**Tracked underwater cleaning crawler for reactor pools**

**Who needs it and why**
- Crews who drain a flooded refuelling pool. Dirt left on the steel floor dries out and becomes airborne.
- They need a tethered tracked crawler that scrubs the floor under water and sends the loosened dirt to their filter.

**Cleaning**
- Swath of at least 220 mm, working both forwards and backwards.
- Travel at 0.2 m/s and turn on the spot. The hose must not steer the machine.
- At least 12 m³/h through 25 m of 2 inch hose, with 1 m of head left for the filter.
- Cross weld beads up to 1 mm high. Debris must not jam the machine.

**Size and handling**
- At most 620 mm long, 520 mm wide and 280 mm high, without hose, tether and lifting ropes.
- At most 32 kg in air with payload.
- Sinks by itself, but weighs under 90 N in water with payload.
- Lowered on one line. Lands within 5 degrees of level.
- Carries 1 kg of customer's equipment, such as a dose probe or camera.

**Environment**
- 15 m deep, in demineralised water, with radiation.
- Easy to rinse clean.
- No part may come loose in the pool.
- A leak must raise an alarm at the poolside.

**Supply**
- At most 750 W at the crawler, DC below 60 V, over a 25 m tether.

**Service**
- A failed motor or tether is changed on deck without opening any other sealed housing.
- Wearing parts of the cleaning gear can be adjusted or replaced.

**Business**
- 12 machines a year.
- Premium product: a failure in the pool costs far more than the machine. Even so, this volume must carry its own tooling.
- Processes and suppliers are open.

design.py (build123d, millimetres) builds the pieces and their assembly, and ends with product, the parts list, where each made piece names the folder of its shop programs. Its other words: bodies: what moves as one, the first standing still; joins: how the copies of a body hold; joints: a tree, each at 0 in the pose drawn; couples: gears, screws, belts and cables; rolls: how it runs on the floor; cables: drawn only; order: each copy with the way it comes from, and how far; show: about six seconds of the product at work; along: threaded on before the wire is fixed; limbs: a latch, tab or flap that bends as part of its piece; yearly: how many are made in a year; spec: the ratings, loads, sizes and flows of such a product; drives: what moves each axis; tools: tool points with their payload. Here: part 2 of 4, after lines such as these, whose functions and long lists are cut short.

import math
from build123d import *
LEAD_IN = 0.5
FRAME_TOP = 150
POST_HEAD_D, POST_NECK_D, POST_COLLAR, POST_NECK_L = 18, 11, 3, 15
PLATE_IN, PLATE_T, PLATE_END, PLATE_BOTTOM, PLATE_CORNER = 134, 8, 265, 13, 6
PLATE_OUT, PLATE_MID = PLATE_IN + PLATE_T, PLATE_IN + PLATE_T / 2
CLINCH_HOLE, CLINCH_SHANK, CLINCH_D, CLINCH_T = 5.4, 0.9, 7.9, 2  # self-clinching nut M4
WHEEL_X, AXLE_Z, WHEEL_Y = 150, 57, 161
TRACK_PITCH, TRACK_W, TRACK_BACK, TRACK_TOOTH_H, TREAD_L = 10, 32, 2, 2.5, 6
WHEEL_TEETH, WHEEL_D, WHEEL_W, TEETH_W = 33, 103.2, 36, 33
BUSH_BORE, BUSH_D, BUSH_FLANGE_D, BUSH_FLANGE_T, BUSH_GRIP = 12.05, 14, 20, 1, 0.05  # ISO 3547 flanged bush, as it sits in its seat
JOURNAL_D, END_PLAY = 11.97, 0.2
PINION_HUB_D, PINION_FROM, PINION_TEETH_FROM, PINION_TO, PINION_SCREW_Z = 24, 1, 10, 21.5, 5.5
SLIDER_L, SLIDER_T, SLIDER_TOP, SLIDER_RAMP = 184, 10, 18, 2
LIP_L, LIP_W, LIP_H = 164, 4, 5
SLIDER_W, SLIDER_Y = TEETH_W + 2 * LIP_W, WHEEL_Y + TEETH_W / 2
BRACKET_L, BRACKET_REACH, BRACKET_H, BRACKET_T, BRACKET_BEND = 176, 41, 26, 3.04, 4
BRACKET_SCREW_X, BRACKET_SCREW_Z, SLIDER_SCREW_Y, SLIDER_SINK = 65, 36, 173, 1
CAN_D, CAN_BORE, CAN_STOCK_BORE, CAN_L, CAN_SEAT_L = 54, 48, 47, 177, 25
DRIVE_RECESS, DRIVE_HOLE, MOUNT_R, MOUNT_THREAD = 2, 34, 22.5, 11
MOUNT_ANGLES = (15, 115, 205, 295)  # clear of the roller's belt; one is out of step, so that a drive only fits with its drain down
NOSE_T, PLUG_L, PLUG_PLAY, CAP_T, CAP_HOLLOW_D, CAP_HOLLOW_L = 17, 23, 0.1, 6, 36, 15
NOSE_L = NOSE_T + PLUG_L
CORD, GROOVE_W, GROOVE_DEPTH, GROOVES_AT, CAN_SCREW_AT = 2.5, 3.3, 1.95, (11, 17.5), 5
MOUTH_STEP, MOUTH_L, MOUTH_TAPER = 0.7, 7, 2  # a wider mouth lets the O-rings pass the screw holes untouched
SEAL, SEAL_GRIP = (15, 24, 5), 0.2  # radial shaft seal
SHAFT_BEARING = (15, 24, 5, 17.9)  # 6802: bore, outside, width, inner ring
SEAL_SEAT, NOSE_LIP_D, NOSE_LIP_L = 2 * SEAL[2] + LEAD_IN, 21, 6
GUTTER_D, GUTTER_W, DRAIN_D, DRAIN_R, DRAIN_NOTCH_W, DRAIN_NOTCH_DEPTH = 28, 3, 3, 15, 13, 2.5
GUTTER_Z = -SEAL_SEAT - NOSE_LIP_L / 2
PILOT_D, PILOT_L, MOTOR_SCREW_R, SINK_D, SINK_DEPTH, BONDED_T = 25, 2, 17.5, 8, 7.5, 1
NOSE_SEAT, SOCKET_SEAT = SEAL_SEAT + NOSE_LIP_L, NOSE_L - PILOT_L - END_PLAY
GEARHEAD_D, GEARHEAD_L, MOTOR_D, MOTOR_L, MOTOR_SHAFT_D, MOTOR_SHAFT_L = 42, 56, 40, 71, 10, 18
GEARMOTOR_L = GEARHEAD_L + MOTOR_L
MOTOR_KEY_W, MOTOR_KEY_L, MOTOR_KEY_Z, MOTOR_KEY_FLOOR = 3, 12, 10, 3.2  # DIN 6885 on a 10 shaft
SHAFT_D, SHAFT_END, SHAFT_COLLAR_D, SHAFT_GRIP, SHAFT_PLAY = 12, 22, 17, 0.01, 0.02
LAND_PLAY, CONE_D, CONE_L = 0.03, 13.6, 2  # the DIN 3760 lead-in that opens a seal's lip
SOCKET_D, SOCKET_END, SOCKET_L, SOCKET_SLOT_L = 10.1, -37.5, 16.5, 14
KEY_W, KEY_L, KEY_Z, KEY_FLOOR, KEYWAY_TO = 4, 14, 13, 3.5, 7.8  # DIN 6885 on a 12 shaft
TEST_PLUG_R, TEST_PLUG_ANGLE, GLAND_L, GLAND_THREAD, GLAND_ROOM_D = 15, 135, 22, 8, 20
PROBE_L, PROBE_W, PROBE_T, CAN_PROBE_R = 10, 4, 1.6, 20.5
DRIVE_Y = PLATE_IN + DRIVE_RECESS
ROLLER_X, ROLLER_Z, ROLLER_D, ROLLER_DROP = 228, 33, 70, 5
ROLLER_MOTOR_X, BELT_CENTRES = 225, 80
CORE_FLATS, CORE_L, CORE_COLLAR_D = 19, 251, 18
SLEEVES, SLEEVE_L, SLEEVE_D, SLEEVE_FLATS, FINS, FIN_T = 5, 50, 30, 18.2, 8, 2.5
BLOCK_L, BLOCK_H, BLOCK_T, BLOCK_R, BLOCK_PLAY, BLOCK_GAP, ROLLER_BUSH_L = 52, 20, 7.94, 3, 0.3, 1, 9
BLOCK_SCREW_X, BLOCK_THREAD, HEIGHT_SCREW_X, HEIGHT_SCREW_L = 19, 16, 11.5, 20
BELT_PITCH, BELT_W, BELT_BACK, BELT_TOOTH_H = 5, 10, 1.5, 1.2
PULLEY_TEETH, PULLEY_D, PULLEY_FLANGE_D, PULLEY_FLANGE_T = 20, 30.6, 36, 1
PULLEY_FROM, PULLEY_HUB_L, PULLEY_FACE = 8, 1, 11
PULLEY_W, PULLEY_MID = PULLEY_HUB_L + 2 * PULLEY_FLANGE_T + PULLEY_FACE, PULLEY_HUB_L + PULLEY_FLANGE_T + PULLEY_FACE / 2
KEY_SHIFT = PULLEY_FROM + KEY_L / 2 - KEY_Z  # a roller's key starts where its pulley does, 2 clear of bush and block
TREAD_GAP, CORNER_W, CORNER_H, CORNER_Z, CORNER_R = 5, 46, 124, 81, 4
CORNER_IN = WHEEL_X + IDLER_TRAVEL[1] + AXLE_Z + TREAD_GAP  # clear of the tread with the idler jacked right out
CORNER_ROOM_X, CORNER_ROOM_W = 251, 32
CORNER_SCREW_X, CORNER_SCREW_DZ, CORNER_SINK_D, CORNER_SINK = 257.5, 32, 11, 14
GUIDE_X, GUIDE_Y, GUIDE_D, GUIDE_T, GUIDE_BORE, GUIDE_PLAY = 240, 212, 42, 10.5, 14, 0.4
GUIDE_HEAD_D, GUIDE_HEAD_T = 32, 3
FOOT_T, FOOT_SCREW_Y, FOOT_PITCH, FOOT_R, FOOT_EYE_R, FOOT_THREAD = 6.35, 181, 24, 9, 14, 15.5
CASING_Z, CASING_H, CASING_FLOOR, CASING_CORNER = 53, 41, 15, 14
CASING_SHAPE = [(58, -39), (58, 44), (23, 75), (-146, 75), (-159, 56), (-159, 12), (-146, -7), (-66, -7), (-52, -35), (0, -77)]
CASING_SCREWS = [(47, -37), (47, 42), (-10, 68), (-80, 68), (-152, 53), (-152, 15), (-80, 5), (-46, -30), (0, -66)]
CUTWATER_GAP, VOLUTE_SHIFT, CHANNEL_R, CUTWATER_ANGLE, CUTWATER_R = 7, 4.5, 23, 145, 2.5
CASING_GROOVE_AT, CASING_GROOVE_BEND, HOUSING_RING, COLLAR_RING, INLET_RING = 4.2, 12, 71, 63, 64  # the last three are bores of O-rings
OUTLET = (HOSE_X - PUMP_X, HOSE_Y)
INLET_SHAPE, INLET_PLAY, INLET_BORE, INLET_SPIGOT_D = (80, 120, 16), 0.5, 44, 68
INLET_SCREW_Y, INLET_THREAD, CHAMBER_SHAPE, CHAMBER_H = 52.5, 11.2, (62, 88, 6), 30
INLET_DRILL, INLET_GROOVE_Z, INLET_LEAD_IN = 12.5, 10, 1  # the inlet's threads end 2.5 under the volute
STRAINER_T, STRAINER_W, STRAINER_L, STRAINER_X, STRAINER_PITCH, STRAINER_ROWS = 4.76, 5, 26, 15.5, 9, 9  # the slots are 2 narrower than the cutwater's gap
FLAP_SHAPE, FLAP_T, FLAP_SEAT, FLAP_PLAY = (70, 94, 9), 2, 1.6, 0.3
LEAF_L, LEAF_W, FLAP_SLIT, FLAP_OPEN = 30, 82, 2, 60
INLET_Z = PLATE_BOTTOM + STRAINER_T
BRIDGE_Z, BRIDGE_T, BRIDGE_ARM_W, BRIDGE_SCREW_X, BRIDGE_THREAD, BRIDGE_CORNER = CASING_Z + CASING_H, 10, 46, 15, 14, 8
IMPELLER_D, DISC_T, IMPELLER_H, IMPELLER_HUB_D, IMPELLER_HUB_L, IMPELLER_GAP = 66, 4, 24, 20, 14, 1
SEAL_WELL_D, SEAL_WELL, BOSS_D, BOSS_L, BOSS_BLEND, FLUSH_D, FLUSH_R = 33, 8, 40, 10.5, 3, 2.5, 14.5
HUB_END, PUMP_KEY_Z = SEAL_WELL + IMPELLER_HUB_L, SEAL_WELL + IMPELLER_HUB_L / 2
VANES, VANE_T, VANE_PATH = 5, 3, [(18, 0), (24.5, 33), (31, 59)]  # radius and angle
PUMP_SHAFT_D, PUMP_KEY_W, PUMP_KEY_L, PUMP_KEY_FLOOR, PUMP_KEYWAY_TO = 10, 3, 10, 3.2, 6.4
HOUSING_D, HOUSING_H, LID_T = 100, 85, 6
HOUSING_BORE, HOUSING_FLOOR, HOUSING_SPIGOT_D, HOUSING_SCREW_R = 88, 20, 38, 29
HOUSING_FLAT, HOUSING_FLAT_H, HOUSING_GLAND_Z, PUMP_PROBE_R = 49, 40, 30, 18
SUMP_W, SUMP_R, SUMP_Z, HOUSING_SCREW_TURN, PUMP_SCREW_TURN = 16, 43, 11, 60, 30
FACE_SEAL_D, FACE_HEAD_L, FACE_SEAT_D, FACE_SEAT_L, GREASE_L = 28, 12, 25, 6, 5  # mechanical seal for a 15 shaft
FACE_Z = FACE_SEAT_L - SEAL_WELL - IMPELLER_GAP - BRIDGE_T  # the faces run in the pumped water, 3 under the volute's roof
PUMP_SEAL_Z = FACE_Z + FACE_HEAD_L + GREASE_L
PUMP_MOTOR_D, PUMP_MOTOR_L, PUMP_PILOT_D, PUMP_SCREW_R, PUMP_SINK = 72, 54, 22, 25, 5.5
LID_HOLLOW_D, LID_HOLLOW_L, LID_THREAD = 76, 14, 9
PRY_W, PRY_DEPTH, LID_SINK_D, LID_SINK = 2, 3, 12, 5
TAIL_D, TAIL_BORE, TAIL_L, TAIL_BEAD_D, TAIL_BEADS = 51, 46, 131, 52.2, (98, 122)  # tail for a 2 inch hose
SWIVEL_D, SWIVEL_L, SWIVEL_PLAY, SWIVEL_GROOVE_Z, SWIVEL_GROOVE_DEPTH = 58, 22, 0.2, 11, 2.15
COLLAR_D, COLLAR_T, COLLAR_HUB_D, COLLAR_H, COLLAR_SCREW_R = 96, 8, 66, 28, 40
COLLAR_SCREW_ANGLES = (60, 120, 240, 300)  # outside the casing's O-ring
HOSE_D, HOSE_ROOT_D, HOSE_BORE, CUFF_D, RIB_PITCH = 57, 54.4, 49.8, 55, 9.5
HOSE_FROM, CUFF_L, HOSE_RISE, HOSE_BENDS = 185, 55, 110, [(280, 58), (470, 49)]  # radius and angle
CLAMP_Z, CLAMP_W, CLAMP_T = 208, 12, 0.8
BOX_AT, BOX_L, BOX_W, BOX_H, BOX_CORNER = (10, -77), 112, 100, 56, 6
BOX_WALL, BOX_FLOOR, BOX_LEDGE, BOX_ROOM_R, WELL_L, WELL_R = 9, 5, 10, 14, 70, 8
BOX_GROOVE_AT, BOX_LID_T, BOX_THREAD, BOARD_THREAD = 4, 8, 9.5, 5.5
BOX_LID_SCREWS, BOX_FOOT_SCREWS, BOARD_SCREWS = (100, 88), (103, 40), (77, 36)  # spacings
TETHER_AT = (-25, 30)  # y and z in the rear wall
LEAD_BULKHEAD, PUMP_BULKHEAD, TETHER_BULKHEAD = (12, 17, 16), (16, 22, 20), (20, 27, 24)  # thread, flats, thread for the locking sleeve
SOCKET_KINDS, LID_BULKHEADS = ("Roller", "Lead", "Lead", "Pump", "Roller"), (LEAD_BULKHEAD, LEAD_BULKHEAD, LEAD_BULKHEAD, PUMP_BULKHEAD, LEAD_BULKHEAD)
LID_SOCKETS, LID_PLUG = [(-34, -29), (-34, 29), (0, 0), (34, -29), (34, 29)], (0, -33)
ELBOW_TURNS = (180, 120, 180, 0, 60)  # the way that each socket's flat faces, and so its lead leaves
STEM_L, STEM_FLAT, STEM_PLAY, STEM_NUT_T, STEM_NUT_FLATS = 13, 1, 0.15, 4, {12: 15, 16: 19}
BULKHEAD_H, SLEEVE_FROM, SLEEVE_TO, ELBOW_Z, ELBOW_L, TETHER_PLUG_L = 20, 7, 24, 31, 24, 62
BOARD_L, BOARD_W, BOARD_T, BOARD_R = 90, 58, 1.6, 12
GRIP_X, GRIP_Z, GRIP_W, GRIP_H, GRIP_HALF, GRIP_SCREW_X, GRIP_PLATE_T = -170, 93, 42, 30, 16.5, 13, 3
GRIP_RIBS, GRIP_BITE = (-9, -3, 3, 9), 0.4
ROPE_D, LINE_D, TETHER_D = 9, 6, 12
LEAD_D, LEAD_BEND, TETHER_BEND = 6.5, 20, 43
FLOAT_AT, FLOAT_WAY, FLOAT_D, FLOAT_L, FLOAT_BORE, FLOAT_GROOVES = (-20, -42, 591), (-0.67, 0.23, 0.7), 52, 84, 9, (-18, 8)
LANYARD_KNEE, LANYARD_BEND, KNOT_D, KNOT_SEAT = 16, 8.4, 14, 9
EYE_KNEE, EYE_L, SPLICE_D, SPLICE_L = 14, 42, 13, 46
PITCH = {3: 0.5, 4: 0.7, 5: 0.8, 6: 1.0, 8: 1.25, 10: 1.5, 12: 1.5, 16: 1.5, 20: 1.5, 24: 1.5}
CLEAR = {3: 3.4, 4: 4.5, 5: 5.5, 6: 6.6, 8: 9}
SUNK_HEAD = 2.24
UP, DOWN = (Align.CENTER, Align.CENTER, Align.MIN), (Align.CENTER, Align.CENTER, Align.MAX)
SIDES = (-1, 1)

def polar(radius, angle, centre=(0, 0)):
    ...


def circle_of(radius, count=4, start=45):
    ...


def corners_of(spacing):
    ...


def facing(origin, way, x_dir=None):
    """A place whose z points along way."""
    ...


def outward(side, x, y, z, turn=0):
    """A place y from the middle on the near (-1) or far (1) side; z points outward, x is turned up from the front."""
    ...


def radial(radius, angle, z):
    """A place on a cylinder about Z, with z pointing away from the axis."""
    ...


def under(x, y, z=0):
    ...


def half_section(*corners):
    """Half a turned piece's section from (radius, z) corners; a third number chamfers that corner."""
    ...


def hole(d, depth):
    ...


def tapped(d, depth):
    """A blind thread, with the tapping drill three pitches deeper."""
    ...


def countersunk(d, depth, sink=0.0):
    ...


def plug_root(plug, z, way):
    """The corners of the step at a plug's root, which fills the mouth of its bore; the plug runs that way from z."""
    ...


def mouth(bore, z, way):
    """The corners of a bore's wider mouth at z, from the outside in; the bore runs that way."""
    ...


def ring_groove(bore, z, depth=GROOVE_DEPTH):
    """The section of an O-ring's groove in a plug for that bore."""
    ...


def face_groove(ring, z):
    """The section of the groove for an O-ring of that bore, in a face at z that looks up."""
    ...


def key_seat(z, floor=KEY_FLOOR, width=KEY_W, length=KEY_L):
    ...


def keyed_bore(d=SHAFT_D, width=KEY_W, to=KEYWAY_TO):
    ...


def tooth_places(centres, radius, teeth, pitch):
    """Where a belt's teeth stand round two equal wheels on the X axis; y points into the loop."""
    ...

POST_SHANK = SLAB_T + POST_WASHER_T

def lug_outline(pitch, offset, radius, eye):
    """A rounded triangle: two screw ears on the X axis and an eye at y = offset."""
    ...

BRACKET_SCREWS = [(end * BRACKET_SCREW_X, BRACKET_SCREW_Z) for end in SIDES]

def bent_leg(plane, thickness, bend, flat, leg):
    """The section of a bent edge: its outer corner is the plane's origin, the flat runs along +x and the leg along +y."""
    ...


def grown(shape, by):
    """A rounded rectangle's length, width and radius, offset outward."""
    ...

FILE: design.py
def make_track():
    teeth = tooth_places(2 * WHEEL_X, WHEEL_D / 2, WHEEL_TEETH, TRACK_PITCH)
    tread = AXLE_Z - WHEEL_D / 2
    with BuildPart() as track:
        with BuildSketch():
            SlotCenterToCenter(2 * WHEEL_X, WHEEL_D + 2 * TRACK_BACK)
            SlotCenterToCenter(2 * WHEEL_X, WHEEL_D, mode=Mode.SUBTRACT)
            with Locations(*teeth):
                Polygon((-2.8, -0.4), (2.8, -0.4), (1.75, TRACK_TOOTH_H), (-1.75, TRACK_TOOTH_H), align=None)
                Polygon((-TREAD_L / 2, -TRACK_BACK / 2), (1 - TREAD_L / 2, -tread), (TREAD_L / 2 - 1, -tread), (TREAD_L / 2, -TRACK_BACK / 2), align=None)
        extrude(amount=TRACK_W / 2, both=True)
    return track.part


def make_track_slider():
    """Presses the track's lower run to the floor between the wheels; its lips take the side thrust of a skid turn."""
    with BuildPart() as slider:
        Box(SLIDER_L, SLIDER_W, SLIDER_T, align=DOWN)
        chamfer(slider.faces().sort_by(Axis.Z)[0].edges().filter_by(Axis.Y), SLIDER_RAMP)
        with BuildSketch(Plane.XY.offset(-SLIDER_T)):
            with Locations(*[(0, way * (SLIDER_W - LIP_W) / 2) for way in SIDES]):
                SlotOverall(LIP_L, LIP_W)
        extrude(amount=-LIP_H)
        with Locations(*[under(end * BRACKET_SCREW_X, SLIDER_SCREW_Y - SLIDER_Y, -SLIDER_T) for end in SIDES]):
            countersunk(5, SLIDER_T, SLIDER_SINK)
    return slider.part


def make_slider_bracket():
    with BuildPart() as bracket:
        extrude(bent_leg(Plane.YZ, BRACKET_T, BRACKET_BEND, BRACKET_REACH, BRACKET_H), BRACKET_L / 2, both=True)
        with Locations(*[(end * BRACKET_SCREW_X, SLIDER_SCREW_Y - PLATE_OUT, BRACKET_T) for end in SIDES]):
            hole(CLEAR[5], BRACKET_T)
        with Locations(*[outward(1, x, BRACKET_T, z - SLIDER_TOP) for x, z in BRACKET_SCREWS]):
            hole(CLEAR[5], BRACKET_T)
    return bracket.part


# ================================================================ drive units
CAN_SCREW_ANGLES, CAN_THREAD = (185, 355), 6.5  # not opposite, so that the cap only fits with its probe down
PLUG_R = (CAN_BORE - PLUG_PLAY) / 2
DRAIN_L = NOSE_L + GUTTER_Z + GUTTER_W / 2


def drain_notch():
    """Leads from the gearhead's pilot down to the can, and holds a leak probe."""
    with BuildSketch(Plane.XY.offset(-NOSE_L)) as notch:
        SlotCenterPoint((0, CAN_D / 4), (0, CAN_D / 2), DRAIN_NOTCH_W)
    return notch.sketch


def make_drive_nose():
    """Plugs the can. Its lip parts two seals in a row, with grease between them, from the bearings, which go in from behind and are shut in by the gearhead's pilot.
    What passes both seals falls into the gutter in that lip, and runs under the bearings and past the pilot onto a leak probe."""
    seal, lip, seat, pilot = SEAL[1] / 2, NOSE_LIP_D / 2, SHAFT_BEARING[1] / 2, PILOT_L - NOSE_L
    with BuildPart() as nose:
        revolve(half_section((seal, 0, LEAD_IN), (CAN_D / 2, 0, LEAD_IN), (CAN_D / 2, -NOSE_T), *plug_root(PLUG_R, -NOSE_T, -1), (PLUG_R, -NOSE_L, 1), (PILOT_D / 2, -NOSE_L, LEAD_IN),
                             (PILOT_D / 2, pilot), (seat, pilot + LEAD_IN), (seat, -NOSE_SEAT), (lip, -NOSE_SEAT), (lip, -SEAL_SEAT), (seal, -SEAL_SEAT)), Axis.Z)
        for at in GROOVES_AT:
            revolve(ring_groove(CAN_BORE, -NOSE_T - at), Axis.Z, mode=Mode.SUBTRACT)
        with Locations((0, 0, GUTTER_Z)):
            Cylinder(GUTTER_D / 2, GUTTER_W, mode=Mode.SUBTRACT)
        with Locations(under(0, DRAIN_R, -NOSE_L)):
            hole(DRAIN_D, DRAIN_L)
        extrude(drain_notch(), DRAIN_NOTCH_DEPTH, mode=Mode.SUBTRACT)
        with Locations(*circle_of(MOTOR_SCREW_R)):
            hole(CLEAR[4], NOSE_L)
            hole(SINK_D, SINK_DEPTH)
        with Locations(*[polar(MOUNT_R, angle) for angle in MOUNT_ANGLES]):
            tapped(4, MOUNT_THREAD)
        with Locations(*[radial(PLUG_R + MOUTH_STEP, angle, -NOSE_T - CAN_SCREW_AT) for angle in CAN_SCREW_ANGLES]):
            tapped(3, CAN_THREAD)
    return nose.part


def make_drive_can():
    seat, bore = CAN_BORE / 2, CAN_STOCK_BORE / 2
    with BuildPart() as can:
        revolve(half_section(*reversed(mouth(CAN_BORE, 0, -1)), (CAN_D / 2, 0), (CAN_D / 2, -CAN_L), *mouth(CAN_BORE, -CAN_L, 1), (seat, CAN_SEAT_L - CAN_L), (bore, CAN_SEAT_L - CAN_L + 1),
                             (bore, -CAN_SEAT_L - 1), (seat, -CAN_SEAT_L)), Axis.Z)
        with Locations(*[radial(CAN_D / 2, angle, z) for angle in CAN_SCREW_ANGLES for z in (-CAN_SCREW_AT, CAN_SCREW_AT - CAN_L)]):
            hole(CLEAR[3], CAN_D / 4)
    return can.part


def make_drive_cap():
    """Its shoulder is z = 0 and its plug points to +z."""
    floor = PLUG_L - CAP_HOLLOW_L
    with BuildPart() as cap:
        revolve(half_section((0, -CAP_T), (CAN_D / 2, -CAP_T, 1), (CAN_D / 2, 0), *plug_root(PLUG_R, 0, 1), (PLUG_R, PLUG_L, 1), (CAP_HOLLOW_D / 2, PLUG_L, LEAD_IN),
                             (CAP_HOLLOW_D / 2, floor), (0, floor)), Axis.Z)
        for at in GROOVES_AT:
            revolve(ring_groove(CAN_BORE, at), Axis.Z, mode=Mode.SUBTRACT)
        with Locations((0, 0, floor)):
            hole(12, floor + CAP_T)
            hole(GLAND_ROOM_D, floor + CAP_T - GLAND_THREAD)
        with Locations((*polar(TEST_PLUG_R, TEST_PLUG_ANGLE), floor)):
            hole(4, floor + CAP_T)
        with Locations(*[radial(PLUG_R + MOUTH_STEP, angle, CAN_SCREW_AT) for angle in CAN_SCREW_ANGLES]):
            tapped(3, CAN_THREAD)
    return cap.part


# The output shaft's ground lengths, as diameter, from and to: hub seat, seal land, front journal, rear journal
SHAFT_SEATS = [(SHAFT_D - SHAFT_PLAY, PINION_FROM, SHAFT_END), (SEAL[0] - LAND_PLAY, -NOSE_SEAT, PINION_FROM - CONE_L),
               (SHAFT_BEARING[0] + SHAFT_GRIP, -NOSE_SEAT - SHAFT_BEARING[2], -NOSE_SEAT), (SHAFT_BEARING[0] + SHAFT_GRIP, SOCKET_END, SHAFT_BEARING[2] - SOCKET_SEAT)]


def socket_slot():
    return key_seat(SOCKET_END, MOTOR_KEY_FLOOR, MOTOR_KEY_W + 0.05, 2 * SOCKET_SLOT_L)


def make_output_shaft(stock=0):
    """Its land is hardened to 50 HRC for the seals, whose lips pass clear over the keyway. Its collar lies between its two bearings, which take the pull of gear or belt
    and hold it both ways; the gearmotor's keyed shaft floats in its socket. stock is left for the grinder."""
    (hub, step, _), (land, _, cone), (front, nose, _), (rear, _, shoulder) = [(d / 2 + stock, low, high) for d, low, high in SHAFT_SEATS]
    collar = SHAFT_COLLAR_D / 2
    with BuildPart() as shaft:
        revolve(half_section((0, SHAFT_END), (hub, SHAFT_END, 0.8), (hub, step), (CONE_D / 2, step), (land, cone), (land, LEAD_IN - NOSE_SEAT), (front, -NOSE_SEAT), (front, nose),
                             (collar, nose), (collar, shoulder), (rear, shoulder), (rear, SOCKET_END, LEAD_IN), (0, SOCKET_END)), Axis.Z)
        with Locations(under(0, 0, SOCKET_END)):
            hole(SOCKET_D, SOCKET_L)
        extrude(key_seat(KEY_Z), SHAFT_D, mode=Mode.SUBTRACT)
        extrude(socket_slot(), SHAFT_D, mode=Mode.SUBTRACT)
    return shaft.part


def make_gearmotor():
    with BuildPart() as case:
        revolve(half_section((0, PILOT_L), (PILOT_D / 2 - 0.02, PILOT_L), (PILOT_D / 2 - 0.02, 0), (GEARHEAD_D / 2, 0, LEAD_IN), (GEARHEAD_D / 2, -GEARHEAD_L), (MOTOR_D / 2, -GEARHEAD_L),
                             (MOTOR_D / 2, -GEARMOTOR_L, 1), (0, -GEARMOTOR_L)), Axis.Z)
        with Locations((0, 0, PILOT_L)):
            hole(MOTOR_SHAFT_D + 0.1, 20)
            hole(NOSE_LIP_D, LEAD_IN)
        with Locations(*circle_of(MOTOR_SCREW_R)):
            hole(4, 8)
        with Locations(*[(end * 4, 0, -GEARMOTOR_L) for end in SIDES]):
            Box(0.8, 4.8, 6, align=DOWN)
    return case.part


def make_gearmotor_shaft():
    with BuildPart() as shaft:
        revolve(half_section((0, -17.9), (MOTOR_SHAFT_D / 2 - 0.01, -17.9), (MOTOR_SHAFT_D / 2 - 0.01, MOTOR_SHAFT_L, LEAD_IN), (0, MOTOR_SHAFT_L)), Axis.Z)
        extrude(key_seat(MOTOR_KEY_Z, MOTOR_KEY_FLOOR, MOTOR_KEY_W, MOTOR_KEY_L), MOTOR_KEY_W)
    return shaft.part


# ================================================================ cleaning rollers
CORE_SHOULDER = PLATE_IN - BUSH_FLANGE_T - END_PLAY
CORE_ENDS, CORE_KEY_Z = (1.5 - PLATE_OUT, DRIVE_Y + PULLEY_FROM + PULLEY_W + 1), DRIVE_Y + KEY_Z + KEY_SHIFT


def make_roller_core():
    """One solid hexagon bar, with nothing for dirty water to get into; its flats drive the sleeves, and +Z is its pulley's end."""
    journal, collar = JOURNAL_D / 2, CORE_COLLAR_D / 2
    with BuildPart() as core:
        revolve(half_section((0, CORE_ENDS[0]), (journal, CORE_ENDS[0], 0.8), (journal, -CORE_SHOULDER), (collar, -CORE_SHOULDER, LEAD_IN), (collar, CORE_SHOULDER, LEAD_IN),
                             (journal, CORE_SHOULDER), (journal, CORE_ENDS[1], 0.8), (0, CORE_ENDS[1])), Axis.Z)
        with BuildSketch():
            RegularPolygon(CORE_FLATS / 2, 6, major_radius=False)
        extrude(amount=CORE_L / 2, both=True)
        extrude(key_seat(CORE_KEY_Z), SHAFT_D, mode=Mode.SUBTRACT)
    return core.part


def make_roller_sleeve():
    """Stretched over the core; the circle of its fins' tips reaches 2 into the floor that they press on."""
    with BuildPart() as sleeve:
        with BuildSketch() as section:
            Circle(SLEEVE_D / 2)
            with PolarLocations(0, FINS, 180 / FINS):
                SlotOverall(ROLLER_D / 2, FIN_T, align=(Align.MIN, Align.CENTER))
            fillet([v for v in section.vertices() if abs(Vector(v).length - SLEEVE_D / 2) < 0.01 and abs(v.Y) > 0.01], 1.5)
            RegularPolygon(SLEEVE_FLATS / 2, 6, major_radius=False, mode=Mode.SUBTRACT)
        extrude(amount=SLEEVE_L / 2, both=True)
    return sleeve.part


def block_holes(x):
    return [outward(1, way * x, BLOCK_H / 2, BLOCK_T / 2) for way in SIDES]


def make_roller_block():
    """Slides in the side plate's notch. Two set screws set the roller's height over 5 mm, as its fins wear, and two screws draw the block against them."""
    with BuildPart() as block:
        with BuildSketch():
            RectangleRounded(BLOCK_L, BLOCK_H, BLOCK_R)
            Circle(BUSH_D / 2, mode=Mode.SUBTRACT)
        extrude(amount=BLOCK_T)
        with Locations(*block_holes(BLOCK_SCREW_X)):
            hole(CLEAR[4], BLOCK_H)
        with Locations(*block_holes(HEIGHT_SCREW_X)):
            hole(4, BLOCK_H)
    return block.part


def make_pulley():
    """Its flanges keep the belt from running off sideways."""
    with BuildPart() as pulley:
        Cylinder(PULLEY_D / 2 - 2, PULLEY_W, align=UP)
        with BuildSketch(Plane.XY.offset(PULLEY_MID)):
            Circle(PULLEY_D / 2)
            with PolarLocations(PULLEY_D / 2, PULLEY_TEETH):
                Polygon((-1.4, -1.3), (0.2, -2.05), (0.2, 2.05), (-1.4, 1.3), align=None, mode=Mode.SUBTRACT)
        extrude(amount=PULLEY_FACE / 2, both=True)
        with Locations((0, 0, PULLEY_HUB_L), (0, 0, PULLEY_W - PULLEY_FLANGE_T)):
            Cylinder(PULLEY_FLANGE_D / 2, PULLEY_FLANGE_T, align=UP)
        extrude(keyed_bore(), PULLEY_W, mode=Mode.SUBTRACT)
        with Locations(radial(PULLEY_D / 2, 90, PULLEY_MID)):
            hole(4, PULLEY_D / 2)
    return pulley.part


def make_roller_belt():
    with BuildPart() as belt:
        with BuildSketch():
            SlotCenterToCenter(BELT_CENTRES, PULLEY_D + 2 * BELT_BACK)
            SlotCenterToCenter(BELT_CENTRES, PULLEY_D, mode=Mode.SUBTRACT)
            with Locations(*tooth_places(BELT_CENTRES, PULLEY_D / 2, PULLEY_TEETH, BELT_PITCH)):
                Polygon((-1.9, -0.2), (1.9, -0.2), (1.25, BELT_TOOTH_H), (-1.25, BELT_TOOTH_H), align=None)
        extrude(amount=BELT_W / 2, both=True)
    return belt.part


# ================================================================ corners
FOOT_HOLES = [facing((GUIDE_X + end * FOOT_PITCH / 2, way * CORNER_H / 2, FOOT_SCREW_Y - PLATE_OUT), (0, way, 0)) for end in SIDES for way in SIDES]


def make_corner_housing():
    """Guards a roller's end and its belt. Either way up, it fits all four corners; z runs outward from the side plate."""
    with BuildPart() as housing:
        with BuildSketch():
            with Locations(((CORNER_IN + PLATE_END) / 2, 0)):
                RectangleRounded(PLATE_END - CORNER_IN, CORNER_H, CORNER_R)
        extrude(amount=CORNER_W)
        chamfer(housing.faces().sort_by(Axis.Z)[-1].edges(), 1)
        with Locations((CORNER_IN, 0)):
            Box(2 * (CORNER_ROOM_X - CORNER_IN), CORNER_H, CORNER_ROOM_W, align=UP, mode=Mode.SUBTRACT)
        with Locations(*[(CORNER_SCREW_X, way * CORNER_SCREW_DZ, CORNER_W) for way in SIDES]):
            hole(CLEAR[5], CORNER_W)
            hole(CORNER_SINK_D, CORNER_SINK)
        with Locations(*FOOT_HOLES):
            tapped(5, FOOT_THREAD)
    return housing.part


def make_guide_foot():
    with BuildPart() as foot:
        extrude(lug_outline(FOOT_PITCH, GUIDE_Y - FOOT_SCREW_Y, FOOT_R, FOOT_EYE_R), FOOT_T, dir=(0, 0, 1))
        with Locations((0, GUIDE_Y - FOOT_SCREW_Y, FOOT_T)):
            hole(6, FOOT_T)
        with Locations(*[under(end * FOOT_PITCH / 2, 0) for end in SIDES]):
            countersunk(5, FOOT_T)
    return foot.part


def make_guide_roller():
    with BuildPart() as roller:
        revolve(half_section((GUIDE_BORE / 2, 0, LEAD_IN), (GUIDE_D / 2, 0, 2), (GUIDE_D / 2, GUIDE_T, 2), (GUIDE_BORE / 2, GUIDE_T, LEAD_IN)), Axis.Z)
    return roller.part


GUIDE_PIN_L = GUIDE_T + GUIDE_PLAY + GUIDE_HEAD_T


def make_guide_pin():
    journal, head = GUIDE_BORE / 2 - 0.08, GUIDE_PIN_L - GUIDE_HEAD_T
    with BuildPart() as pin:
        revolve(half_section((0, 0), (journal, 0, LEAD_IN), (journal, head), (GUIDE_HEAD_D / 2, head), (GUIDE_HEAD_D / 2, GUIDE_PIN_L, 1.5), (0, GUIDE_PIN_L)), Axis.Z)
        with Locations((0, 0, GUIDE_PIN_L)):
            countersunk(6, GUIDE_PIN_L)
    return pin.part


# ================================================================ pump
def volute(grow=0, tip=CUTWATER_R):
    """The spiral round the impeller, which widens all the way from the cutwater, and the channel from its throat to the swivel; grow offsets it outward."""
    least, back, slope = IMPELLER_D / 2 + CUTWATER_GAP, OUTLET[1] + CHANNEL_R, math.sin(math.radians(CUTWATER_ANGLE))
    half_way = least + 2 * VOLUTE_SHIFT
    wide = (back + half_way * slope) / (1 + slope)
    cutwater, throat = polar(least, CUTWATER_ANGLE), (polar(wide - half_way, CUTWATER_ANGLE)[0], back)
    turn = polar(CHANNEL_R, 270 + math.degrees(math.atan2(cutwater[1] - OUTLET[1], cutwater[0] - OUTLET[0]) + math.asin(CHANNEL_R / math.dist(cutwater, OUTLET))), OUTLET)
    with BuildSketch() as passage:
        with BuildLine():
            ThreePointArc(cutwater, polar(least + VOLUTE_SHIFT, 270, polar(-VOLUTE_SHIFT, CUTWATER_ANGLE)), polar(-half_way, CUTWATER_ANGLE))
            RadiusArc(polar(-half_way, CUTWATER_ANGLE), throat, -wide)
            Line(throat, (OUTLET[0], back))
            ThreePointArc((OUTLET[0], back), (OUTLET[0] - CHANNEL_R, OUTLET[1]), turn)
            Line(turn, cutwater)
        make_face()
        if grow:
            offset(amount=grow)
        fillet(passage.vertices().sort_by_distance(cutwater)[0], tip)
    return passage.sketch


def casing_seal_line(by=0):
    """The middle of the O-ring round volute and channel, offset outward."""
    return volute(CASING_GROOVE_AT + by, CASING_GROOVE_BEND - by)


INLET_SCREWS = [(0, side * INLET_SCREW_Y) for side in SIDES]


def make_pump_casing():
    """Its O-ring runs inside all its screws."""
    with BuildPart() as casing:
        with BuildSketch() as plan:
            Polygon(*CASING_SHAPE, align=None)
            fillet(plan.vertices(), CASING_CORNER)
        extrude(amount=CASING_H)
        with BuildSketch(Plane.XY.offset(CASING_H)):
            add(volute())
        extrude(amount=CASING_FLOOR - CASING_H, mode=Mode.SUBTRACT)
        with BuildSketch(Plane.XY.offset(CASING_H)):
            add(casing_seal_line(GROOVE_W / 2))
            add(casing_seal_line(-GROOVE_W / 2), mode=Mode.SUBTRACT)
        extrude(amount=-GROOVE_DEPTH, mode=Mode.SUBTRACT)
        with Locations((0, 0, CASING_FLOOR)):
            hole(INLET_SPIGOT_D, CASING_FLOOR)
        Cone(INLET_SPIGOT_D / 2 + INLET_LEAD_IN, INLET_SPIGOT_D / 2, INLET_LEAD_IN, align=UP, mode=Mode.SUBTRACT)
        with Locations(*[(*at, CASING_H) for at in CASING_SCREWS]):
            hole(CLEAR[4], CASING_H)
        with Locations(*[under(*at) for at in INLET_SCREWS]):
            hole(5, INLET_THREAD)
            hole(5 - PITCH[5], INLET_DRILL)
    return casing.part


COLLAR_HOLES = [polar(COLLAR_SCREW_R, angle) for angle in COLLAR_SCREW_ANGLES]
COLLAR_SCREWS = [(OUTLET[0] + x, OUTLET[1] + y) for x, y in COLLAR_HOLES]
HOUSING_SCREWS, PUMP_SCREWS = circle_of(HOUSING_SCREW_R, start=HOUSING_SCREW_TURN), circle_of(PUMP_SCREW_R, start=PUMP_SCREW_TURN)
BRIDGE_RINGS = [(HOUSING_RING, (0, 0)), (COLLAR_RING, OUTLET)]


def make_pump_bridge():
    """The volute's lid; it ties the side plates and carries the pump's motor and the swivel, each on an O-ring. The motor's goes round its spigot and its screws."""
    with BuildPart() as bridge:
        with BuildSketch() as plan:
            Polygon(*CASING_SHAPE, align=None)
            Rectangle(BRIDGE_ARM_W, 2 * PLATE_IN)
            fillet([v for v in plan.vertices() if abs(v.Y) < PLATE_IN - 1], BRIDGE_CORNER)
        extrude(amount=BRIDGE_T)
        with Locations((0, 0, BRIDGE_T)):
            hole(HOUSING_SPIGOT_D, BRIDGE_T)
        with Locations((*OUTLET, BRIDGE_T)):
            hole(TAIL_BORE, BRIDGE_T)
        for ring, at in BRIDGE_RINGS:
            revolve(Pos(*at) * face_groove(ring, BRIDGE_T), Axis((*at, 0), (0, 0, 1)), mode=Mode.SUBTRACT)
        with Locations(*[(*at, BRIDGE_T) for at in CASING_SCREWS]):
            hole(4, BRIDGE_T)
        with Locations(*[(*at, BRIDGE_T) for at in COLLAR_SCREWS]):
            hole(6, BRIDGE_T)
        with Locations(*[under(*at) for at in HOUSING_SCREWS]):
            countersunk(4, BRIDGE_T)
        with Locations(*[outward(side, end * BRIDGE_SCREW_X, PLATE_IN, BRIDGE_T / 2) for side in SIDES for end in SIDES]):
            tapped(5, BRIDGE_THREAD)
    return bridge.part


INLET_L = CASING_Z - INLET_Z


def make_pump_inlet():
    """Houses the flap. Two screws free it, with flap and strainer, from below; impeller, seals and the motor housing's screws are then reached through its spigot's hole."""
    spigot = INLET_SPIGOT_D / 2 - 0.1
    with BuildPart() as inlet:
        with BuildSketch():
            RectangleRounded(*INLET_SHAPE)
            with Locations(*INLET_SCREWS):
                Circle(CLEAR[5] / 2, mode=Mode.SUBTRACT)
        extrude(amount=INLET_L)
        revolve(half_section((0, INLET_L), (spigot, INLET_L), (spigot, INLET_L + CASING_FLOOR, LEAD_IN), (0, INLET_L + CASING_FLOOR)), Axis.Z)
        revolve(ring_groove(INLET_SPIGOT_D, INLET_L + INLET_GROOVE_Z), Axis.Z, mode=Mode.SUBTRACT)
        for shape, depth in ((grown(FLAP_SHAPE, FLAP_PLAY), FLAP_SEAT), (CHAMBER_SHAPE, CHAMBER_H)):
            with BuildSketch():
                RectangleRounded(*shape)
            extrude(amount=depth, mode=Mode.SUBTRACT)
        with Locations((0, 0, INLET_L + CASING_FLOOR)):
            hole(INLET_BORE, INLET_L + CASING_FLOOR)
    return inlet.part


def make_strainer():
    """What its slots let through also passes the vanes and the cutwater. Its bars are the flap's seat."""
    with BuildPart() as strainer:
        with BuildSketch():
            RectangleRounded(*INLET_SHAPE)
            with GridLocations(2 * STRAINER_X, STRAINER_PITCH, 2, STRAINER_ROWS):
                SlotOverall(STRAINER_L, STRAINER_W, mode=Mode.SUBTRACT)
        extrude(amount=STRAINER_T)
        with Locations(*[under(*at) for at in INLET_SCREWS]):
            countersunk(5, STRAINER_T)
    return strainer.part


def make_inlet_flap():
    """Non-return valve: the flow lifts its two leaves, and they fall back on the strainer when the pump stops, so that what is in the hose stays there."""
    with BuildPart() as flap:
        with BuildSketch():
            RectangleRounded(*FLAP_SHAPE)
            Rectangle(FLAP_SLIT, LEAF_W + FLAP_SLIT, mode=Mode.SUBTRACT)
            with Locations(*[(0, side * (LEAF_W + FLAP_SLIT) / 2) for side in SIDES]):
                SlotOverall(2 * LEAF_L + FLAP_SLIT, FLAP_SLIT, mode=Mode.SUBTRACT)
        extrude(amount=FLAP_T)
    return flap.part


FLUSH_HOLES = circle_of(FLUSH_R, VANES, 180 / VANES)


def make_impeller():
    """Open, with backward-curved vanes; z runs down from the disc's back. The face seal runs in the well in that back, which is open upward and so holds no air;
    the holes in its floor draw water over the faces to the eye."""
    with BuildSketch() as vanes:
        with BuildLine(mode=Mode.PRIVATE) as camber:
            ThreePointArc(*(polar(*at) for at in VANE_PATH))
        with PolarLocations(0, VANES):
            SlotArc(camber.edge(), VANE_T)
    with BuildPart() as impeller:
        Cylinder(IMPELLER_D / 2, DISC_T, align=UP)
        Cylinder(IMPELLER_HUB_D / 2, HUB_END, align=UP)
        extrude(vanes.sketch, IMPELLER_H)
        with BuildSketch() as boss:
            add(vanes.sketch)
            Circle(BOSS_D / 2)
            fillet([v for v in boss.vertices() if abs(Vector(v).length - BOSS_D / 2) < 0.01 and abs(v.Y) > 0.01], BOSS_BLEND)
        extrude(amount=BOSS_L)
        with Locations(under(0, 0)):
            hole(SEAL_WELL_D, SEAL_WELL)
        with Locations(*[(*at, BOSS_L) for at in FLUSH_HOLES]):
            hole(FLUSH_D, BOSS_L)
        extrude(keyed_bore(PUMP_SHAFT_D, PUMP_KEY_W, PUMP_KEYWAY_TO), HUB_END, mode=Mode.SUBTRACT)
    return impeller.part


LID_SCREW_ANGLES = (30, 150, 270)


def sump():
    """A channel in the housing's floor, from the shaft to the wall under the gland."""
    with BuildSketch(Plane.XY.offset(SUMP_Z)) as channel:
        with Locations((0, -SUMP_R / 2)):
            SlotOverall(SUMP_R, SUMP_W, rotation=90)
    return channel.sketch

def make_pump_housing():
    """From the wet side: the face seal's head, which fills the spigot, a room for grease, and a lip seal behind it, each against its own shoulder.
    What passes both runs into the sump and onto its leak probe, 7 under the motor's pilot."""
    spigot, head_top, seal_top = HOUSING_SPIGOT_D / 2 - 0.025, FACE_Z + FACE_HEAD_L, PUMP_SEAL_Z + SEAL[2]
    with BuildPart() as housing:
        revolve(half_section((FACE_SEAL_D / 2, -BRIDGE_T, LEAD_IN), (spigot, -BRIDGE_T, LEAD_IN), (spigot, 0), (HOUSING_D / 2, 0, LEAD_IN), (HOUSING_D / 2, HOUSING_H, LEAD_IN),
                             *mouth(HOUSING_BORE, HOUSING_H, -1), (HOUSING_BORE / 2, HOUSING_FLOOR), (PUMP_PILOT_D / 2, HOUSING_FLOOR, LEAD_IN), (PUMP_PILOT_D / 2, seal_top), (SEAL[1] / 2, seal_top),
                             (SEAL[1] / 2, head_top, LEAD_IN), (FACE_SEAL_D / 2, head_top)), Axis.Z)
        extrude(sump(), HOUSING_FLOOR - SUMP_Z, mode=Mode.SUBTRACT)
        with Locations((0, -HOUSING_FLAT, 0)):
            Box(HOUSING_D, 5, HOUSING_FLAT_H, align=(Align.CENTER, Align.MAX, Align.MIN), mode=Mode.SUBTRACT)
        with Locations(radial(HOUSING_FLAT, 270, HOUSING_GLAND_Z)):
            hole(12, 8)
        with Locations(*[under(*at) for at in PUMP_SCREWS]):
            hole(CLEAR[4], HOUSING_FLOOR)
            hole(SINK_D, PUMP_SINK)
        with Locations(*[under(*at) for at in HOUSING_SCREWS]):
            tapped(4, MOUNT_THREAD)
        with Locations(*[radial(HOUSING_D / 2, angle, HOUSING_H - CAN_SCREW_AT) for angle in LID_SCREW_ANGLES]):
            hole(CLEAR[3], 8)
    return housing.part


def make_pump_lid():
    """Its M6 hole is the leak-test port, vents the housing and takes a puller; the groove under its rim takes two screwdrivers."""
    plug, floor, pry = HOUSING_BORE / 2 - PLUG_PLAY, LID_HOLLOW_L - PLUG_L, HOUSING_D / 2 - PRY_DEPTH
    with BuildPart() as lid:
        revolve(half_section((0, LID_T), (HOUSING_D / 2, LID_T, 1), (HOUSING_D / 2, PRY_W), (pry, PRY_W), (pry, 0), *plug_root(plug, 0, -1), (plug, -PLUG_L, 1),
                             (LID_HOLLOW_D / 2, -PLUG_L, LEAD_IN), (LID_HOLLOW_D / 2, floor), (0, floor)), Axis.Z)
        with Locations((0, 0, LID_T)):
            hole(LID_SINK_D, LID_SINK)
            hole(6, LID_T - floor)
        for at in GROOVES_AT:
            revolve(ring_groove(HOUSING_BORE, -at), Axis.Z, mode=Mode.SUBTRACT)
        with Locations(*[radial(plug + MOUTH_STEP, angle, -CAN_SCREW_AT) for angle in LID_SCREW_ANGLES]):
            tapped(3, LID_THREAD)
    return lid.part


def make_pump_motor():
    with BuildPart() as motor:
        revolve(half_section((0, -PILOT_L), (PUMP_PILOT_D / 2 - 0.02, -PILOT_L), (PUMP_PILOT_D / 2 - 0.02, 0), (PUMP_MOTOR_D / 2, 0, LEAD_IN), (PUMP_MOTOR_D / 2, PUMP_MOTOR_L, 2), (0, PUMP_MOTOR_L)), Axis.Z)
        with Locations(under(0, 0, -PILOT_L)):
            hole(SEAL[0] + 0.1, 32)
        with Locations(*[under(*at) for at in PUMP_SCREWS]):
            hole(4, 10)
    return motor.part


PUMP_SHAFT_L = HUB_END - 0.5
PUMP_SHAFT_BACK = IMPELLER_GAP + BRIDGE_T + HOUSING_FLOOR + 29.9


def make_pump_shaft():
    """z runs down from the impeller's back; the impeller is drawn against its shoulder."""
    seat, land = PUMP_SHAFT_D / 2 - 0.01, SEAL[0] / 2
    with BuildPart() as shaft:
        revolve(half_section((0, -PUMP_SHAFT_BACK), (land, -PUMP_SHAFT_BACK), (land, SEAL_WELL - CONE_L), (CONE_D / 2, SEAL_WELL), (seat, SEAL_WELL), (seat, PUMP_SHAFT_L, LEAD_IN), (0, PUMP_SHAFT_L)), Axis.Z)
        extrude(key_seat(PUMP_KEY_Z, PUMP_KEY_FLOOR, PUMP_KEY_W, PUMP_KEY_L), SHAFT_D, mode=Mode.SUBTRACT)
        with Locations((0, 0, PUMP_SHAFT_L)):
            hole(4, 11)
    return shaft.part


# ================================================================ hose and swivel
def make_swivel_collar():
    seat, lip = SWIVEL_D / 2, TAIL_BEAD_D / 2 + 0.15
    with BuildPart() as collar:
        revolve(half_section((seat, 0, 1), (COLLAR_D / 2, 0, LEAD_IN), (COLLAR_D / 2, COLLAR_T, LEAD_IN), (COLLAR_HUB_D / 2, COLLAR_T), (COLLAR_HUB_D / 2, COLLAR_H, 1),
                             (lip, COLLAR_H, LEAD_IN), (lip, SWIVEL_L + 2 * SWIVEL_PLAY), (seat, SWIVEL_L + 2 * SWIVEL_PLAY)), Axis.Z)
        with Locations(*[(*at, COLLAR_T) for at in COLLAR_HOLES]):
            hole(CLEAR[6], COLLAR_T)
    return collar.part


BEAD_CORNERS = [(d / 2, z + step) for z in TAIL_BEADS for d, step in ((TAIL_D, -3), (TAIL_BEAD_D, -1), (TAIL_BEAD_D, 1), (TAIL_D, 3))]


def make_hose_tail():
    tail, journal = TAIL_D / 2, (SWIVEL_D - SWIVEL_PLAY) / 2
    with BuildPart() as spout:
        revolve(half_section((TAIL_BORE / 2, 0, LEAD_IN), (journal, 0, 1), (journal, SWIVEL_L, LEAD_IN), (tail, SWIVEL_L), *BEAD_CORNERS, (tail, TAIL_L, 1), (TAIL_BORE / 2, TAIL_L, LEAD_IN)), Axis.Z)
        revolve(ring_groove(SWIVEL_D, SWIVEL_GROOVE_Z, SWIVEL_GROOVE_DEPTH), Axis.Z, mode=Mode.SUBTRACT)
    return spout.part


def along_hose(run):
    """The plane across the hose, run mm from its cuff's end."""
    place = Pos(0, 0, min(run, HOSE_RISE))
    run -= HOSE_RISE
    for radius, angle in HOSE_BENDS:
        turn = min(max(math.degrees(run / radius), 0), angle)
        place *= Pos(radius, 0, 0) * Rot(0, turn, 0) * Pos(-radius, 0, 0)
        run -= radius * math.radians(angle)
    return Plane(place)


HOSE_L = HOSE_RISE + sum(radius * math.radians(angle) for radius, angle in HOSE_BENDS)


def make_hose():
    """The first 0.8 m of the 25 m to the filter."""
    rib = ((0.2, HOSE_ROOT_D), (0.5, HOSE_D), (0.7, HOSE_D), (1, HOSE_ROOT_D))
    ribs = int((HOSE_L - CUFF_L) / RIB_PITCH)
    stations = [(0, CUFF_D), (CUFF_L, CUFF_D)] + [(CUFF_L + (k + part) * RIB_PITCH, d) for k in range(ribs) for part, d in rib]
    bore = [0, HOSE_RISE, *[run for run, _ in stations[1::8] if run > HOSE_RISE], stations[-1][0]]
    across = lambda run, d: Face(Wire.make_circle(d / 2, along_hose(run)))
    with BuildPart() as hose:
        loft([across(*station) for station in stations], ruled=True, clean=False)
        loft([across(run, HOSE_BORE) for run in bore], ruled=True, clean=False, mode=Mode.SUBTRACT)
    return hose.part


def make_hose_clamp():
    band = CUFF_D / 2 + CLAMP_T
    with BuildPart() as clamp:
        Cylinder(band, CLAMP_W, align=UP)
        with Locations((0, -band - 3, CLAMP_W / 2)):
            Box(18, 10, CLAMP_W)
        with BuildSketch(Plane.YZ.offset(9)):
            with Locations((-band - 4, CLAMP_W / 2)):
                RegularPolygon(3.5, 6, major_radius=False)
        extrude(amount=7)
        Cylinder(CUFF_D / 2 - 0.2, CLAMP_W, align=UP, mode=Mode.SUBTRACT)
    return clamp.part


# ================================================================ junction box
ROOM_L, ROOM_W = BOX_L - 2 * BOX_WALL, BOX_W - 2 * BOX_WALL
TETHER_HOLE_L = BOX_WALL + BOX_ROOM_R


def box_line(offset):
    """The room's outline, offset outward."""
    return ROOM_L + 2 * offset, ROOM_W + 2 * offset, BOX_ROOM_R + offset


def make_junction_box():
    """The board lies on two ledges; the well between them keeps its solder joints 1 or more from the metal."""
    with BuildPart() as box:
        with BuildSketch():
            RectangleRounded(BOX_L, BOX_W, BOX_CORNER)
        extrude(amount=BOX_H)
        with BuildSketch(Plane.XY.offset(BOX_LEDGE)):
            RectangleRounded(*box_line(0))
        extrude(amount=BOX_H, mode=Mode.SUBTRACT)
        with BuildSketch(Plane.XY.offset(BOX_FLOOR)):
            RectangleRounded(WELL_L, ROOM_W - 2, WELL_R)
        extrude(amount=BOX_LEDGE - BOX_FLOOR, mode=Mode.SUBTRACT)
        with BuildSketch(Plane.XY.offset(BOX_H)):
            RectangleRounded(*box_line(BOX_GROOVE_AT + GROOVE_W / 2))
            RectangleRounded(*box_line(BOX_GROOVE_AT - GROOVE_W / 2), mode=Mode.SUBTRACT)
        extrude(amount=-GROOVE_DEPTH, mode=Mode.SUBTRACT)
        with Locations(*[(*at, BOX_H) for at in corners_of(BOX_LID_SCREWS)], *[under(*at) for at in corners_of(BOX_FOOT_SCREWS)]):
            tapped(4, BOX_THREAD)
        with Locations(*[(*at, BOX_LEDGE) for at in corners_of(BOARD_SCREWS)]):
            tapped(3, BOARD_THREAD)
        with Locations(facing((-BOX_L / 2, *TETHER_AT), (-1, 0, 0))):
            hole(20, TETHER_HOLE_L)
    return box.part


def stem_hole(d):
    """A D-shaped hole, whose flat on +X keeps a socket from turning."""
    with BuildSketch() as outline:
        Circle(d / 2 + STEM_PLAY)
        with Locations((d / 2 - STEM_FLAT + STEM_PLAY, 0)):
            Rectangle(d, d, align=(Align.MIN, Align.CENTER), mode=Mode.SUBTRACT)
        fillet(outline.vertices().group_by(Axis.X)[-1], 2)
    return outline.sketch


def make_box_lid():
    with BuildPart() as lid:
        with BuildSketch():
            RectangleRounded(BOX_L, BOX_W, BOX_CORNER)
            with Locations(*corners_of(BOX_LID_SCREWS)):
                Circle(CLEAR[4] / 2, mode=Mode.SUBTRACT)
            for at, turn, bulkhead in zip(LID_SOCKETS, ELBOW_TURNS, LID_BULKHEADS):
                with Locations(Pos(*at) * Rot(0, 0, turn)):
                    add(stem_hole(bulkhead[0]), mode=Mode.SUBTRACT)
            with Locations(LID_PLUG):
                Circle(4 / 2, mode=Mode.SUBTRACT)
        extrude(amount=BOX_LID_T)
    return lid.part


def make_junction_board():
    with BuildPart() as board:
        with BuildSketch():
            RectangleRounded(BOARD_L, BOARD_W, BOARD_R)
            with Locations(*corners_of(BOARD_SCREWS)):
                Circle(3.2 / 2, mode=Mode.SUBTRACT)
        extrude(amount=BOARD_T)
    return board.part


def cord_ring(line):
    """Round cord laid along a sketch's outline."""
    path = line.wire()
    with BuildPart() as ring:
        with BuildSketch(Plane(origin=path @ 0, z_dir=path % 0)):
            Circle(CORD / 2)
        sweep(path=path)
    return ring.part


# ================================================================ bought parts
def plain_ring(bore, outside, width):
    with BuildPart() as ring:
        Cylinder(outside / 2, width, align=UP)
        Cylinder(bore / 2, width, align=UP, mode=Mode.SUBTRACT)
    return ring.part


def make_bush(length):
    """Its flange lies on z = 0, and its sleeve runs down from there."""
    bore, seat = BUSH_BORE / 2, (BUSH_D + BUSH_GRIP) / 2
    with BuildPart() as bush:
        revolve(half_section((bore, BUSH_FLANGE_T, 0.3), (BUSH_FLANGE_D / 2, BUSH_FLANGE_T), (BUSH_FLANGE_D / 2, 0), (seat, 0), (seat, BUSH_FLANGE_T - length, LEAD_IN), (bore, BUSH_FLANGE_T - length)), Axis.Z)
    return bush.part


def make_torus(bore, cord):
    with BuildPart() as ring:
        Torus((bore + cord) / 2, cord / 2)
    return ring.part


def make_lip_seal():
    bore, outside, width = SEAL[0] / 2 - 0.15, (SEAL[1] + SEAL_GRIP) / 2, SEAL[2]
    with BuildPart() as seal:
        revolve(half_section((bore + 2.5, -width), (outside, -width), (outside, 0), (outside - 1.5, 0), (outside - 1.5, 2 - width), (bore + 3, 2 - width), (bore + 2, -1),
                             (bore, -1), (bore, -2.5), (bore + 1, 1.5 - width)), Axis.Z)
    return seal.part


def make_face_seal_seat():
    """A ring of silicon carbide on a rubber sleeve that grips the shaft; the impeller backs it, and z = 0 is the sealing face."""
    bore, outside = (SEAL[0] - SEAL_GRIP) / 2, FACE_SEAT_D / 2
    with BuildPart() as seat:
        revolve(half_section((bore, 0, LEAD_IN), (outside, 0), (outside, -FACE_SEAT_L, LEAD_IN), (bore, -FACE_SEAT_L)), Axis.Z)
    return seat.part


def make_face_seal_head():
    """Stands still: a ring of silicon carbide on a rubber bellows, in a cup that fills the housing's bore."""
    bore, nose, cup, roof = SEAL[0] / 2 + 1, FACE_SEAT_D / 2 - 1, (FACE_SEAL_D + SEAL_GRIP) / 2, -BRIDGE_T - FACE_Z
    with BuildPart() as head:
        revolve(half_section((bore + 1, 0), (nose, 0), (nose, roof), (cup, roof), (cup, FACE_HEAD_L, LEAD_IN), (bore, FACE_HEAD_L), (bore, roof), (bore + 1, roof - 1)), Axis.Z)
    return head.part


def make_key(z, floor, width, length):
    with BuildPart() as key:
        extrude(key_seat(z, floor, width, length), width)
    return key.part


def make_screw(kind, d, length):
    """ISO 4762 cap, ISO 7380 button (-2: with a flange), ISO 10642 countersunk or ISO 4026 set screw, with its hexagon socket."""
    r, tip = d / 2, (d / 2, -length, 0.11 * d)
    if kind == "ISO4762":
        head = {3: 5.5, 4: 7, 5: 8.5, 6: 10, 8: 13}[d] / 2
        top, key, corners = d, {3: 2.5, 4: 3, 5: 4, 6: 5, 8: 6}[d], [(r, 0), (head, 0), (head, d, d / 10)]
    elif kind == "ISO7380":
        head, top = {3: 5.7, 4: 7.6, 5: 9.5, 6: 10.5}[d] / 2, 0.55 * d
        key, corners = {3: 2, 4: 2.5, 5: 3, 6: 4}[d], [(r, 0), (head, 0), (head, 0.15 * top), (0.9 * head, 0.4 * top), (0.7 * head, 0.75 * top), (0.46 * head, top)]
    elif kind == "ISO7380-2":
        top, key, corners = 2.2, 2.5, [(r, 0), (4.7, 0), (4.7, 0.8), (3.5, 0.8), (2.7, 1.7), (1.75, 2.2)]
    elif kind == "ISO10642":
        top, key, corners = 0, {4: 2.5, 5: 3, 6: 4}[d], [(r, r - SUNK_HEAD * r), (SUNK_HEAD * r, 0)]
    else:
        top, key, corners = 0, d / 2, [(r, 0)]
    with BuildPart() as screw:
        revolve(half_section((0, -length), tip, *corners, (0, top)), Axis.Z)
        with BuildSketch(Plane.XY.offset(top)):
            RegularPolygon(key / 2, 6, major_radius=False)
        extrude(amount=-0.4 * d, mode=Mode.SUBTRACT)
    return screw.part


def make_lock_nut():
    """ISO 7040 M5."""
    with BuildPart() as nut:
        with BuildSketch():
            RegularPolygon(8 / 2, 6, major_radius=False)
        extrude(amount=4.7)
        with Locations((0, 0, 4.7)):
            Cone(7.5 / 2, 6.4 / 2, 1.5, align=UP)
        Cylinder(5 / 2, 6.2, align=UP, mode=Mode.SUBTRACT)
    return nut.part


def make_clinch_nut():
    with BuildPart() as nut:
        Cylinder(CLINCH_D / 2, CLINCH_T, align=UP)
        Cylinder(CLINCH_HOLE / 2, CLINCH_SHANK, align=DOWN)
        with Locations((0, 0, CLINCH_T)):
            hole(4, CLINCH_T + CLINCH_SHANK)
    return nut.part


def make_leak_probe():
    """A small board with two interleaved, gilded combs."""
    with BuildPart() as probe:
        Box(PROBE_L, PROBE_W, PROBE_T, align=UP)
    return probe.part


def make_bulkhead(d, flats, body, stem=8):
    """A keyed socket that mates wet, and seals with or without its plug."""
    with BuildPart() as socket:
        revolve(half_section((0, -stem), (d / 2, -stem, 0.8), (d / 2, 0), (body / 2, 0), (body / 2, BULKHEAD_H, 0.8), (0, BULKHEAD_H)), Axis.Z)
        with BuildSketch():
            RegularPolygon(flats / 2, 6, major_radius=False)
        extrude(amount=5)
    return socket.part


def make_lid_socket(d, flats, body):
    """The flat on its stem faces the way that its key turns the plug's elbow."""
    with BuildPart() as socket:
        add(make_bulkhead(d, flats, body, STEM_L))
        with Locations((d / 2, 0, 0)):
            Box(2 * STEM_FLAT, d, STEM_L, align=DOWN, mode=Mode.SUBTRACT)
    return socket.part


def make_stem_nut(d):
    with BuildPart() as nut:
        with BuildSketch():
            RegularPolygon(STEM_NUT_FLATS[d] / 2, 6, major_radius=False)
            Circle(d / 2, mode=Mode.SUBTRACT)
        extrude(amount=STEM_NUT_T)
    return nut.part


def sleeve_corners(body):
    """A plug's locking sleeve, as it stands on its socket."""
    return [(0, BULKHEAD_H), (body / 2, BULKHEAD_H), (body / 2, SLEEVE_FROM), (body / 2 + 2.5, SLEEVE_FROM, LEAD_IN), (body / 2 + 2.5, SLEEVE_TO, 1)]


def make_lead_plug(body):
    """Moulded onto its lead, which leaves along +X."""
    head = body / 2
    with BuildPart() as plug:
        revolve(half_section(*sleeve_corners(body), (head, SLEEVE_TO), (head, ELBOW_Z + head, 2), (0, ELBOW_Z + head)), Axis.Z)
        with Locations(facing((0, 0, ELBOW_Z), (1, 0, 0))):
            Cone(LEAD_D, LEAD_D / 2 + 1.5, ELBOW_L, align=UP)
    return plug.part


def make_tether_plug():
    """Moulded onto the tether, with a tapered boot."""
    head = TETHER_BULKHEAD[2] / 2
    with BuildPart() as plug:
        revolve(half_section(*sleeve_corners(2 * head), (head, SLEEVE_TO), (head, ELBOW_Z), (TETHER_D / 2 + 1.5, TETHER_PLUG_L), (0, TETHER_PLUG_L)), Axis.Z)
    return plug.part


def grip_block(thickness):
    with BuildPart() as block:
        with BuildSketch():
            RectangleRounded(GRIP_W, GRIP_H, 2)
            with Locations(*[(end * GRIP_SCREW_X, 0) for end in SIDES]):
                Circle(7 / 2, mode=Mode.SUBTRACT)
        extrude(amount=thickness)
    return block.part


def make_tether_grip():
    """One of two halves, drawn shut; z = 0 is the parting. Its ribs bite into the sheath, so that no pull reaches the plug, and its mouths are flared."""
    bore = TETHER_D / 2
    ribs = [(bore - bite, z + step) for z in GRIP_RIBS for bite, step in ((0, -1), (GRIP_BITE, -0.5), (GRIP_BITE, 0.5), (0, 1))]
    with BuildPart() as half:
        add(grip_block(GRIP_HALF))
        with BuildSketch():
            Polygon((0, -GRIP_H / 2), (bore + 1.5, -GRIP_H / 2), (bore, 3 - GRIP_H / 2), *ribs, (bore, GRIP_H / 2 - 3), (bore + 1.5, GRIP_H / 2), (0, GRIP_H / 2), align=None)
        revolve(axis=Axis.Y, mode=Mode.SUBTRACT)
    return half.part


def make_gland(d, flats, height, cable):
    nut = 0.56 * flats
    with BuildPart() as gland:
        revolve(half_section((cable / 2, -8), (d / 2, -8), (d / 2, 5.5), (nut, 5.5), (nut, height - 5), (d / 2, height), (cable / 2, height)), Axis.Z)
        with BuildSketch():
            RegularPolygon(flats / 2, 6, major_radius=False)
            Circle(cable / 2, mode=Mode.SUBTRACT)
        extrude(amount=3.5)
    return gland.part


def make_line_float():
    with BuildPart() as body:
        Cylinder(FLOAT_D / 2, FLOAT_L)
        fillet(body.edges().filter_by(GeomType.CIRCLE), 15)
        with Locations(*[(0, 0, z) for z in FLOAT_GROOVES]):
            Torus(FLOAT_D / 2, 2, mode=Mode.SUBTRACT)
        Cylinder(FLOAT_BORE / 2, FLOAT_L, mode=Mode.SUBTRACT)
        with Locations((0, 0, FLOAT_L / 2), under(0, 0, -FLOAT_L / 2)):
            hole(KNOT_D + 2, KNOT_SEAT)
    return body.part


def slack_line(*points):
    """A rope's line: each corner is rounded as widely as its two stretches allow, or to the radius that follows its x, y and z."""
    corners, kinks = [Vector(tuple(at)[:3]) for at in points], [tuple(at)[3:] for at in points[1:]]
    radii = [0.48 * min((b - a).length, (c - b).length) / math.tan(math.radians((b - a).get_angle(c - b)) / 2) for a, b, c in zip(corners, corners[1:], corners[2:])]
    with BuildLine() as line:
        FilletPolyline(*corners, radius=[min((radius, *kink)) for radius, kink in zip(radii, kinks)])
    return line.wire()


def rope_along(path, d):
    with BuildPart() as rope:
        with BuildSketch(Plane(origin=path @ 0, z_dir=path % 0)):
            Circle(d / 2)
        sweep(path=path)
    return rope.part


def rope_eye(post, toward):
    """The line of an eye round a post's neck, which rises behind the rod, and the plane of its throat."""
    neck, reach = Vector(*post, FRAME_TOP + POST_SHANK + POST_COLLAR + ROPE_D / 2 + 0.1), (ROPE_D + POST_NECK_D) / 2 + 0.1
    inboard = Vector(0, -math.copysign(1, post[1]), 0)
    knee = neck + inboard * EYE_KNEE
    way = (Vector(toward[:3]) - knee).normalized()
    throat = Plane(origin=knee + way * EYE_L, x_dir=Vector(1, 0, 0) - way * way.X, z_dir=way)
    with BuildLine() as line:
        for hand in SIDES:
            beside = Vector(hand * reach, 0, 0)
            FilletPolyline(throat.from_local_coords((hand * (ROPE_D / 2 + 0.1), 0, 2)), knee + beside, neck + beside, radius=ROPE_D)
        ThreePointArc(neck + beside, neck - inboard * reach, neck - beside)
    return line.wire(), throat
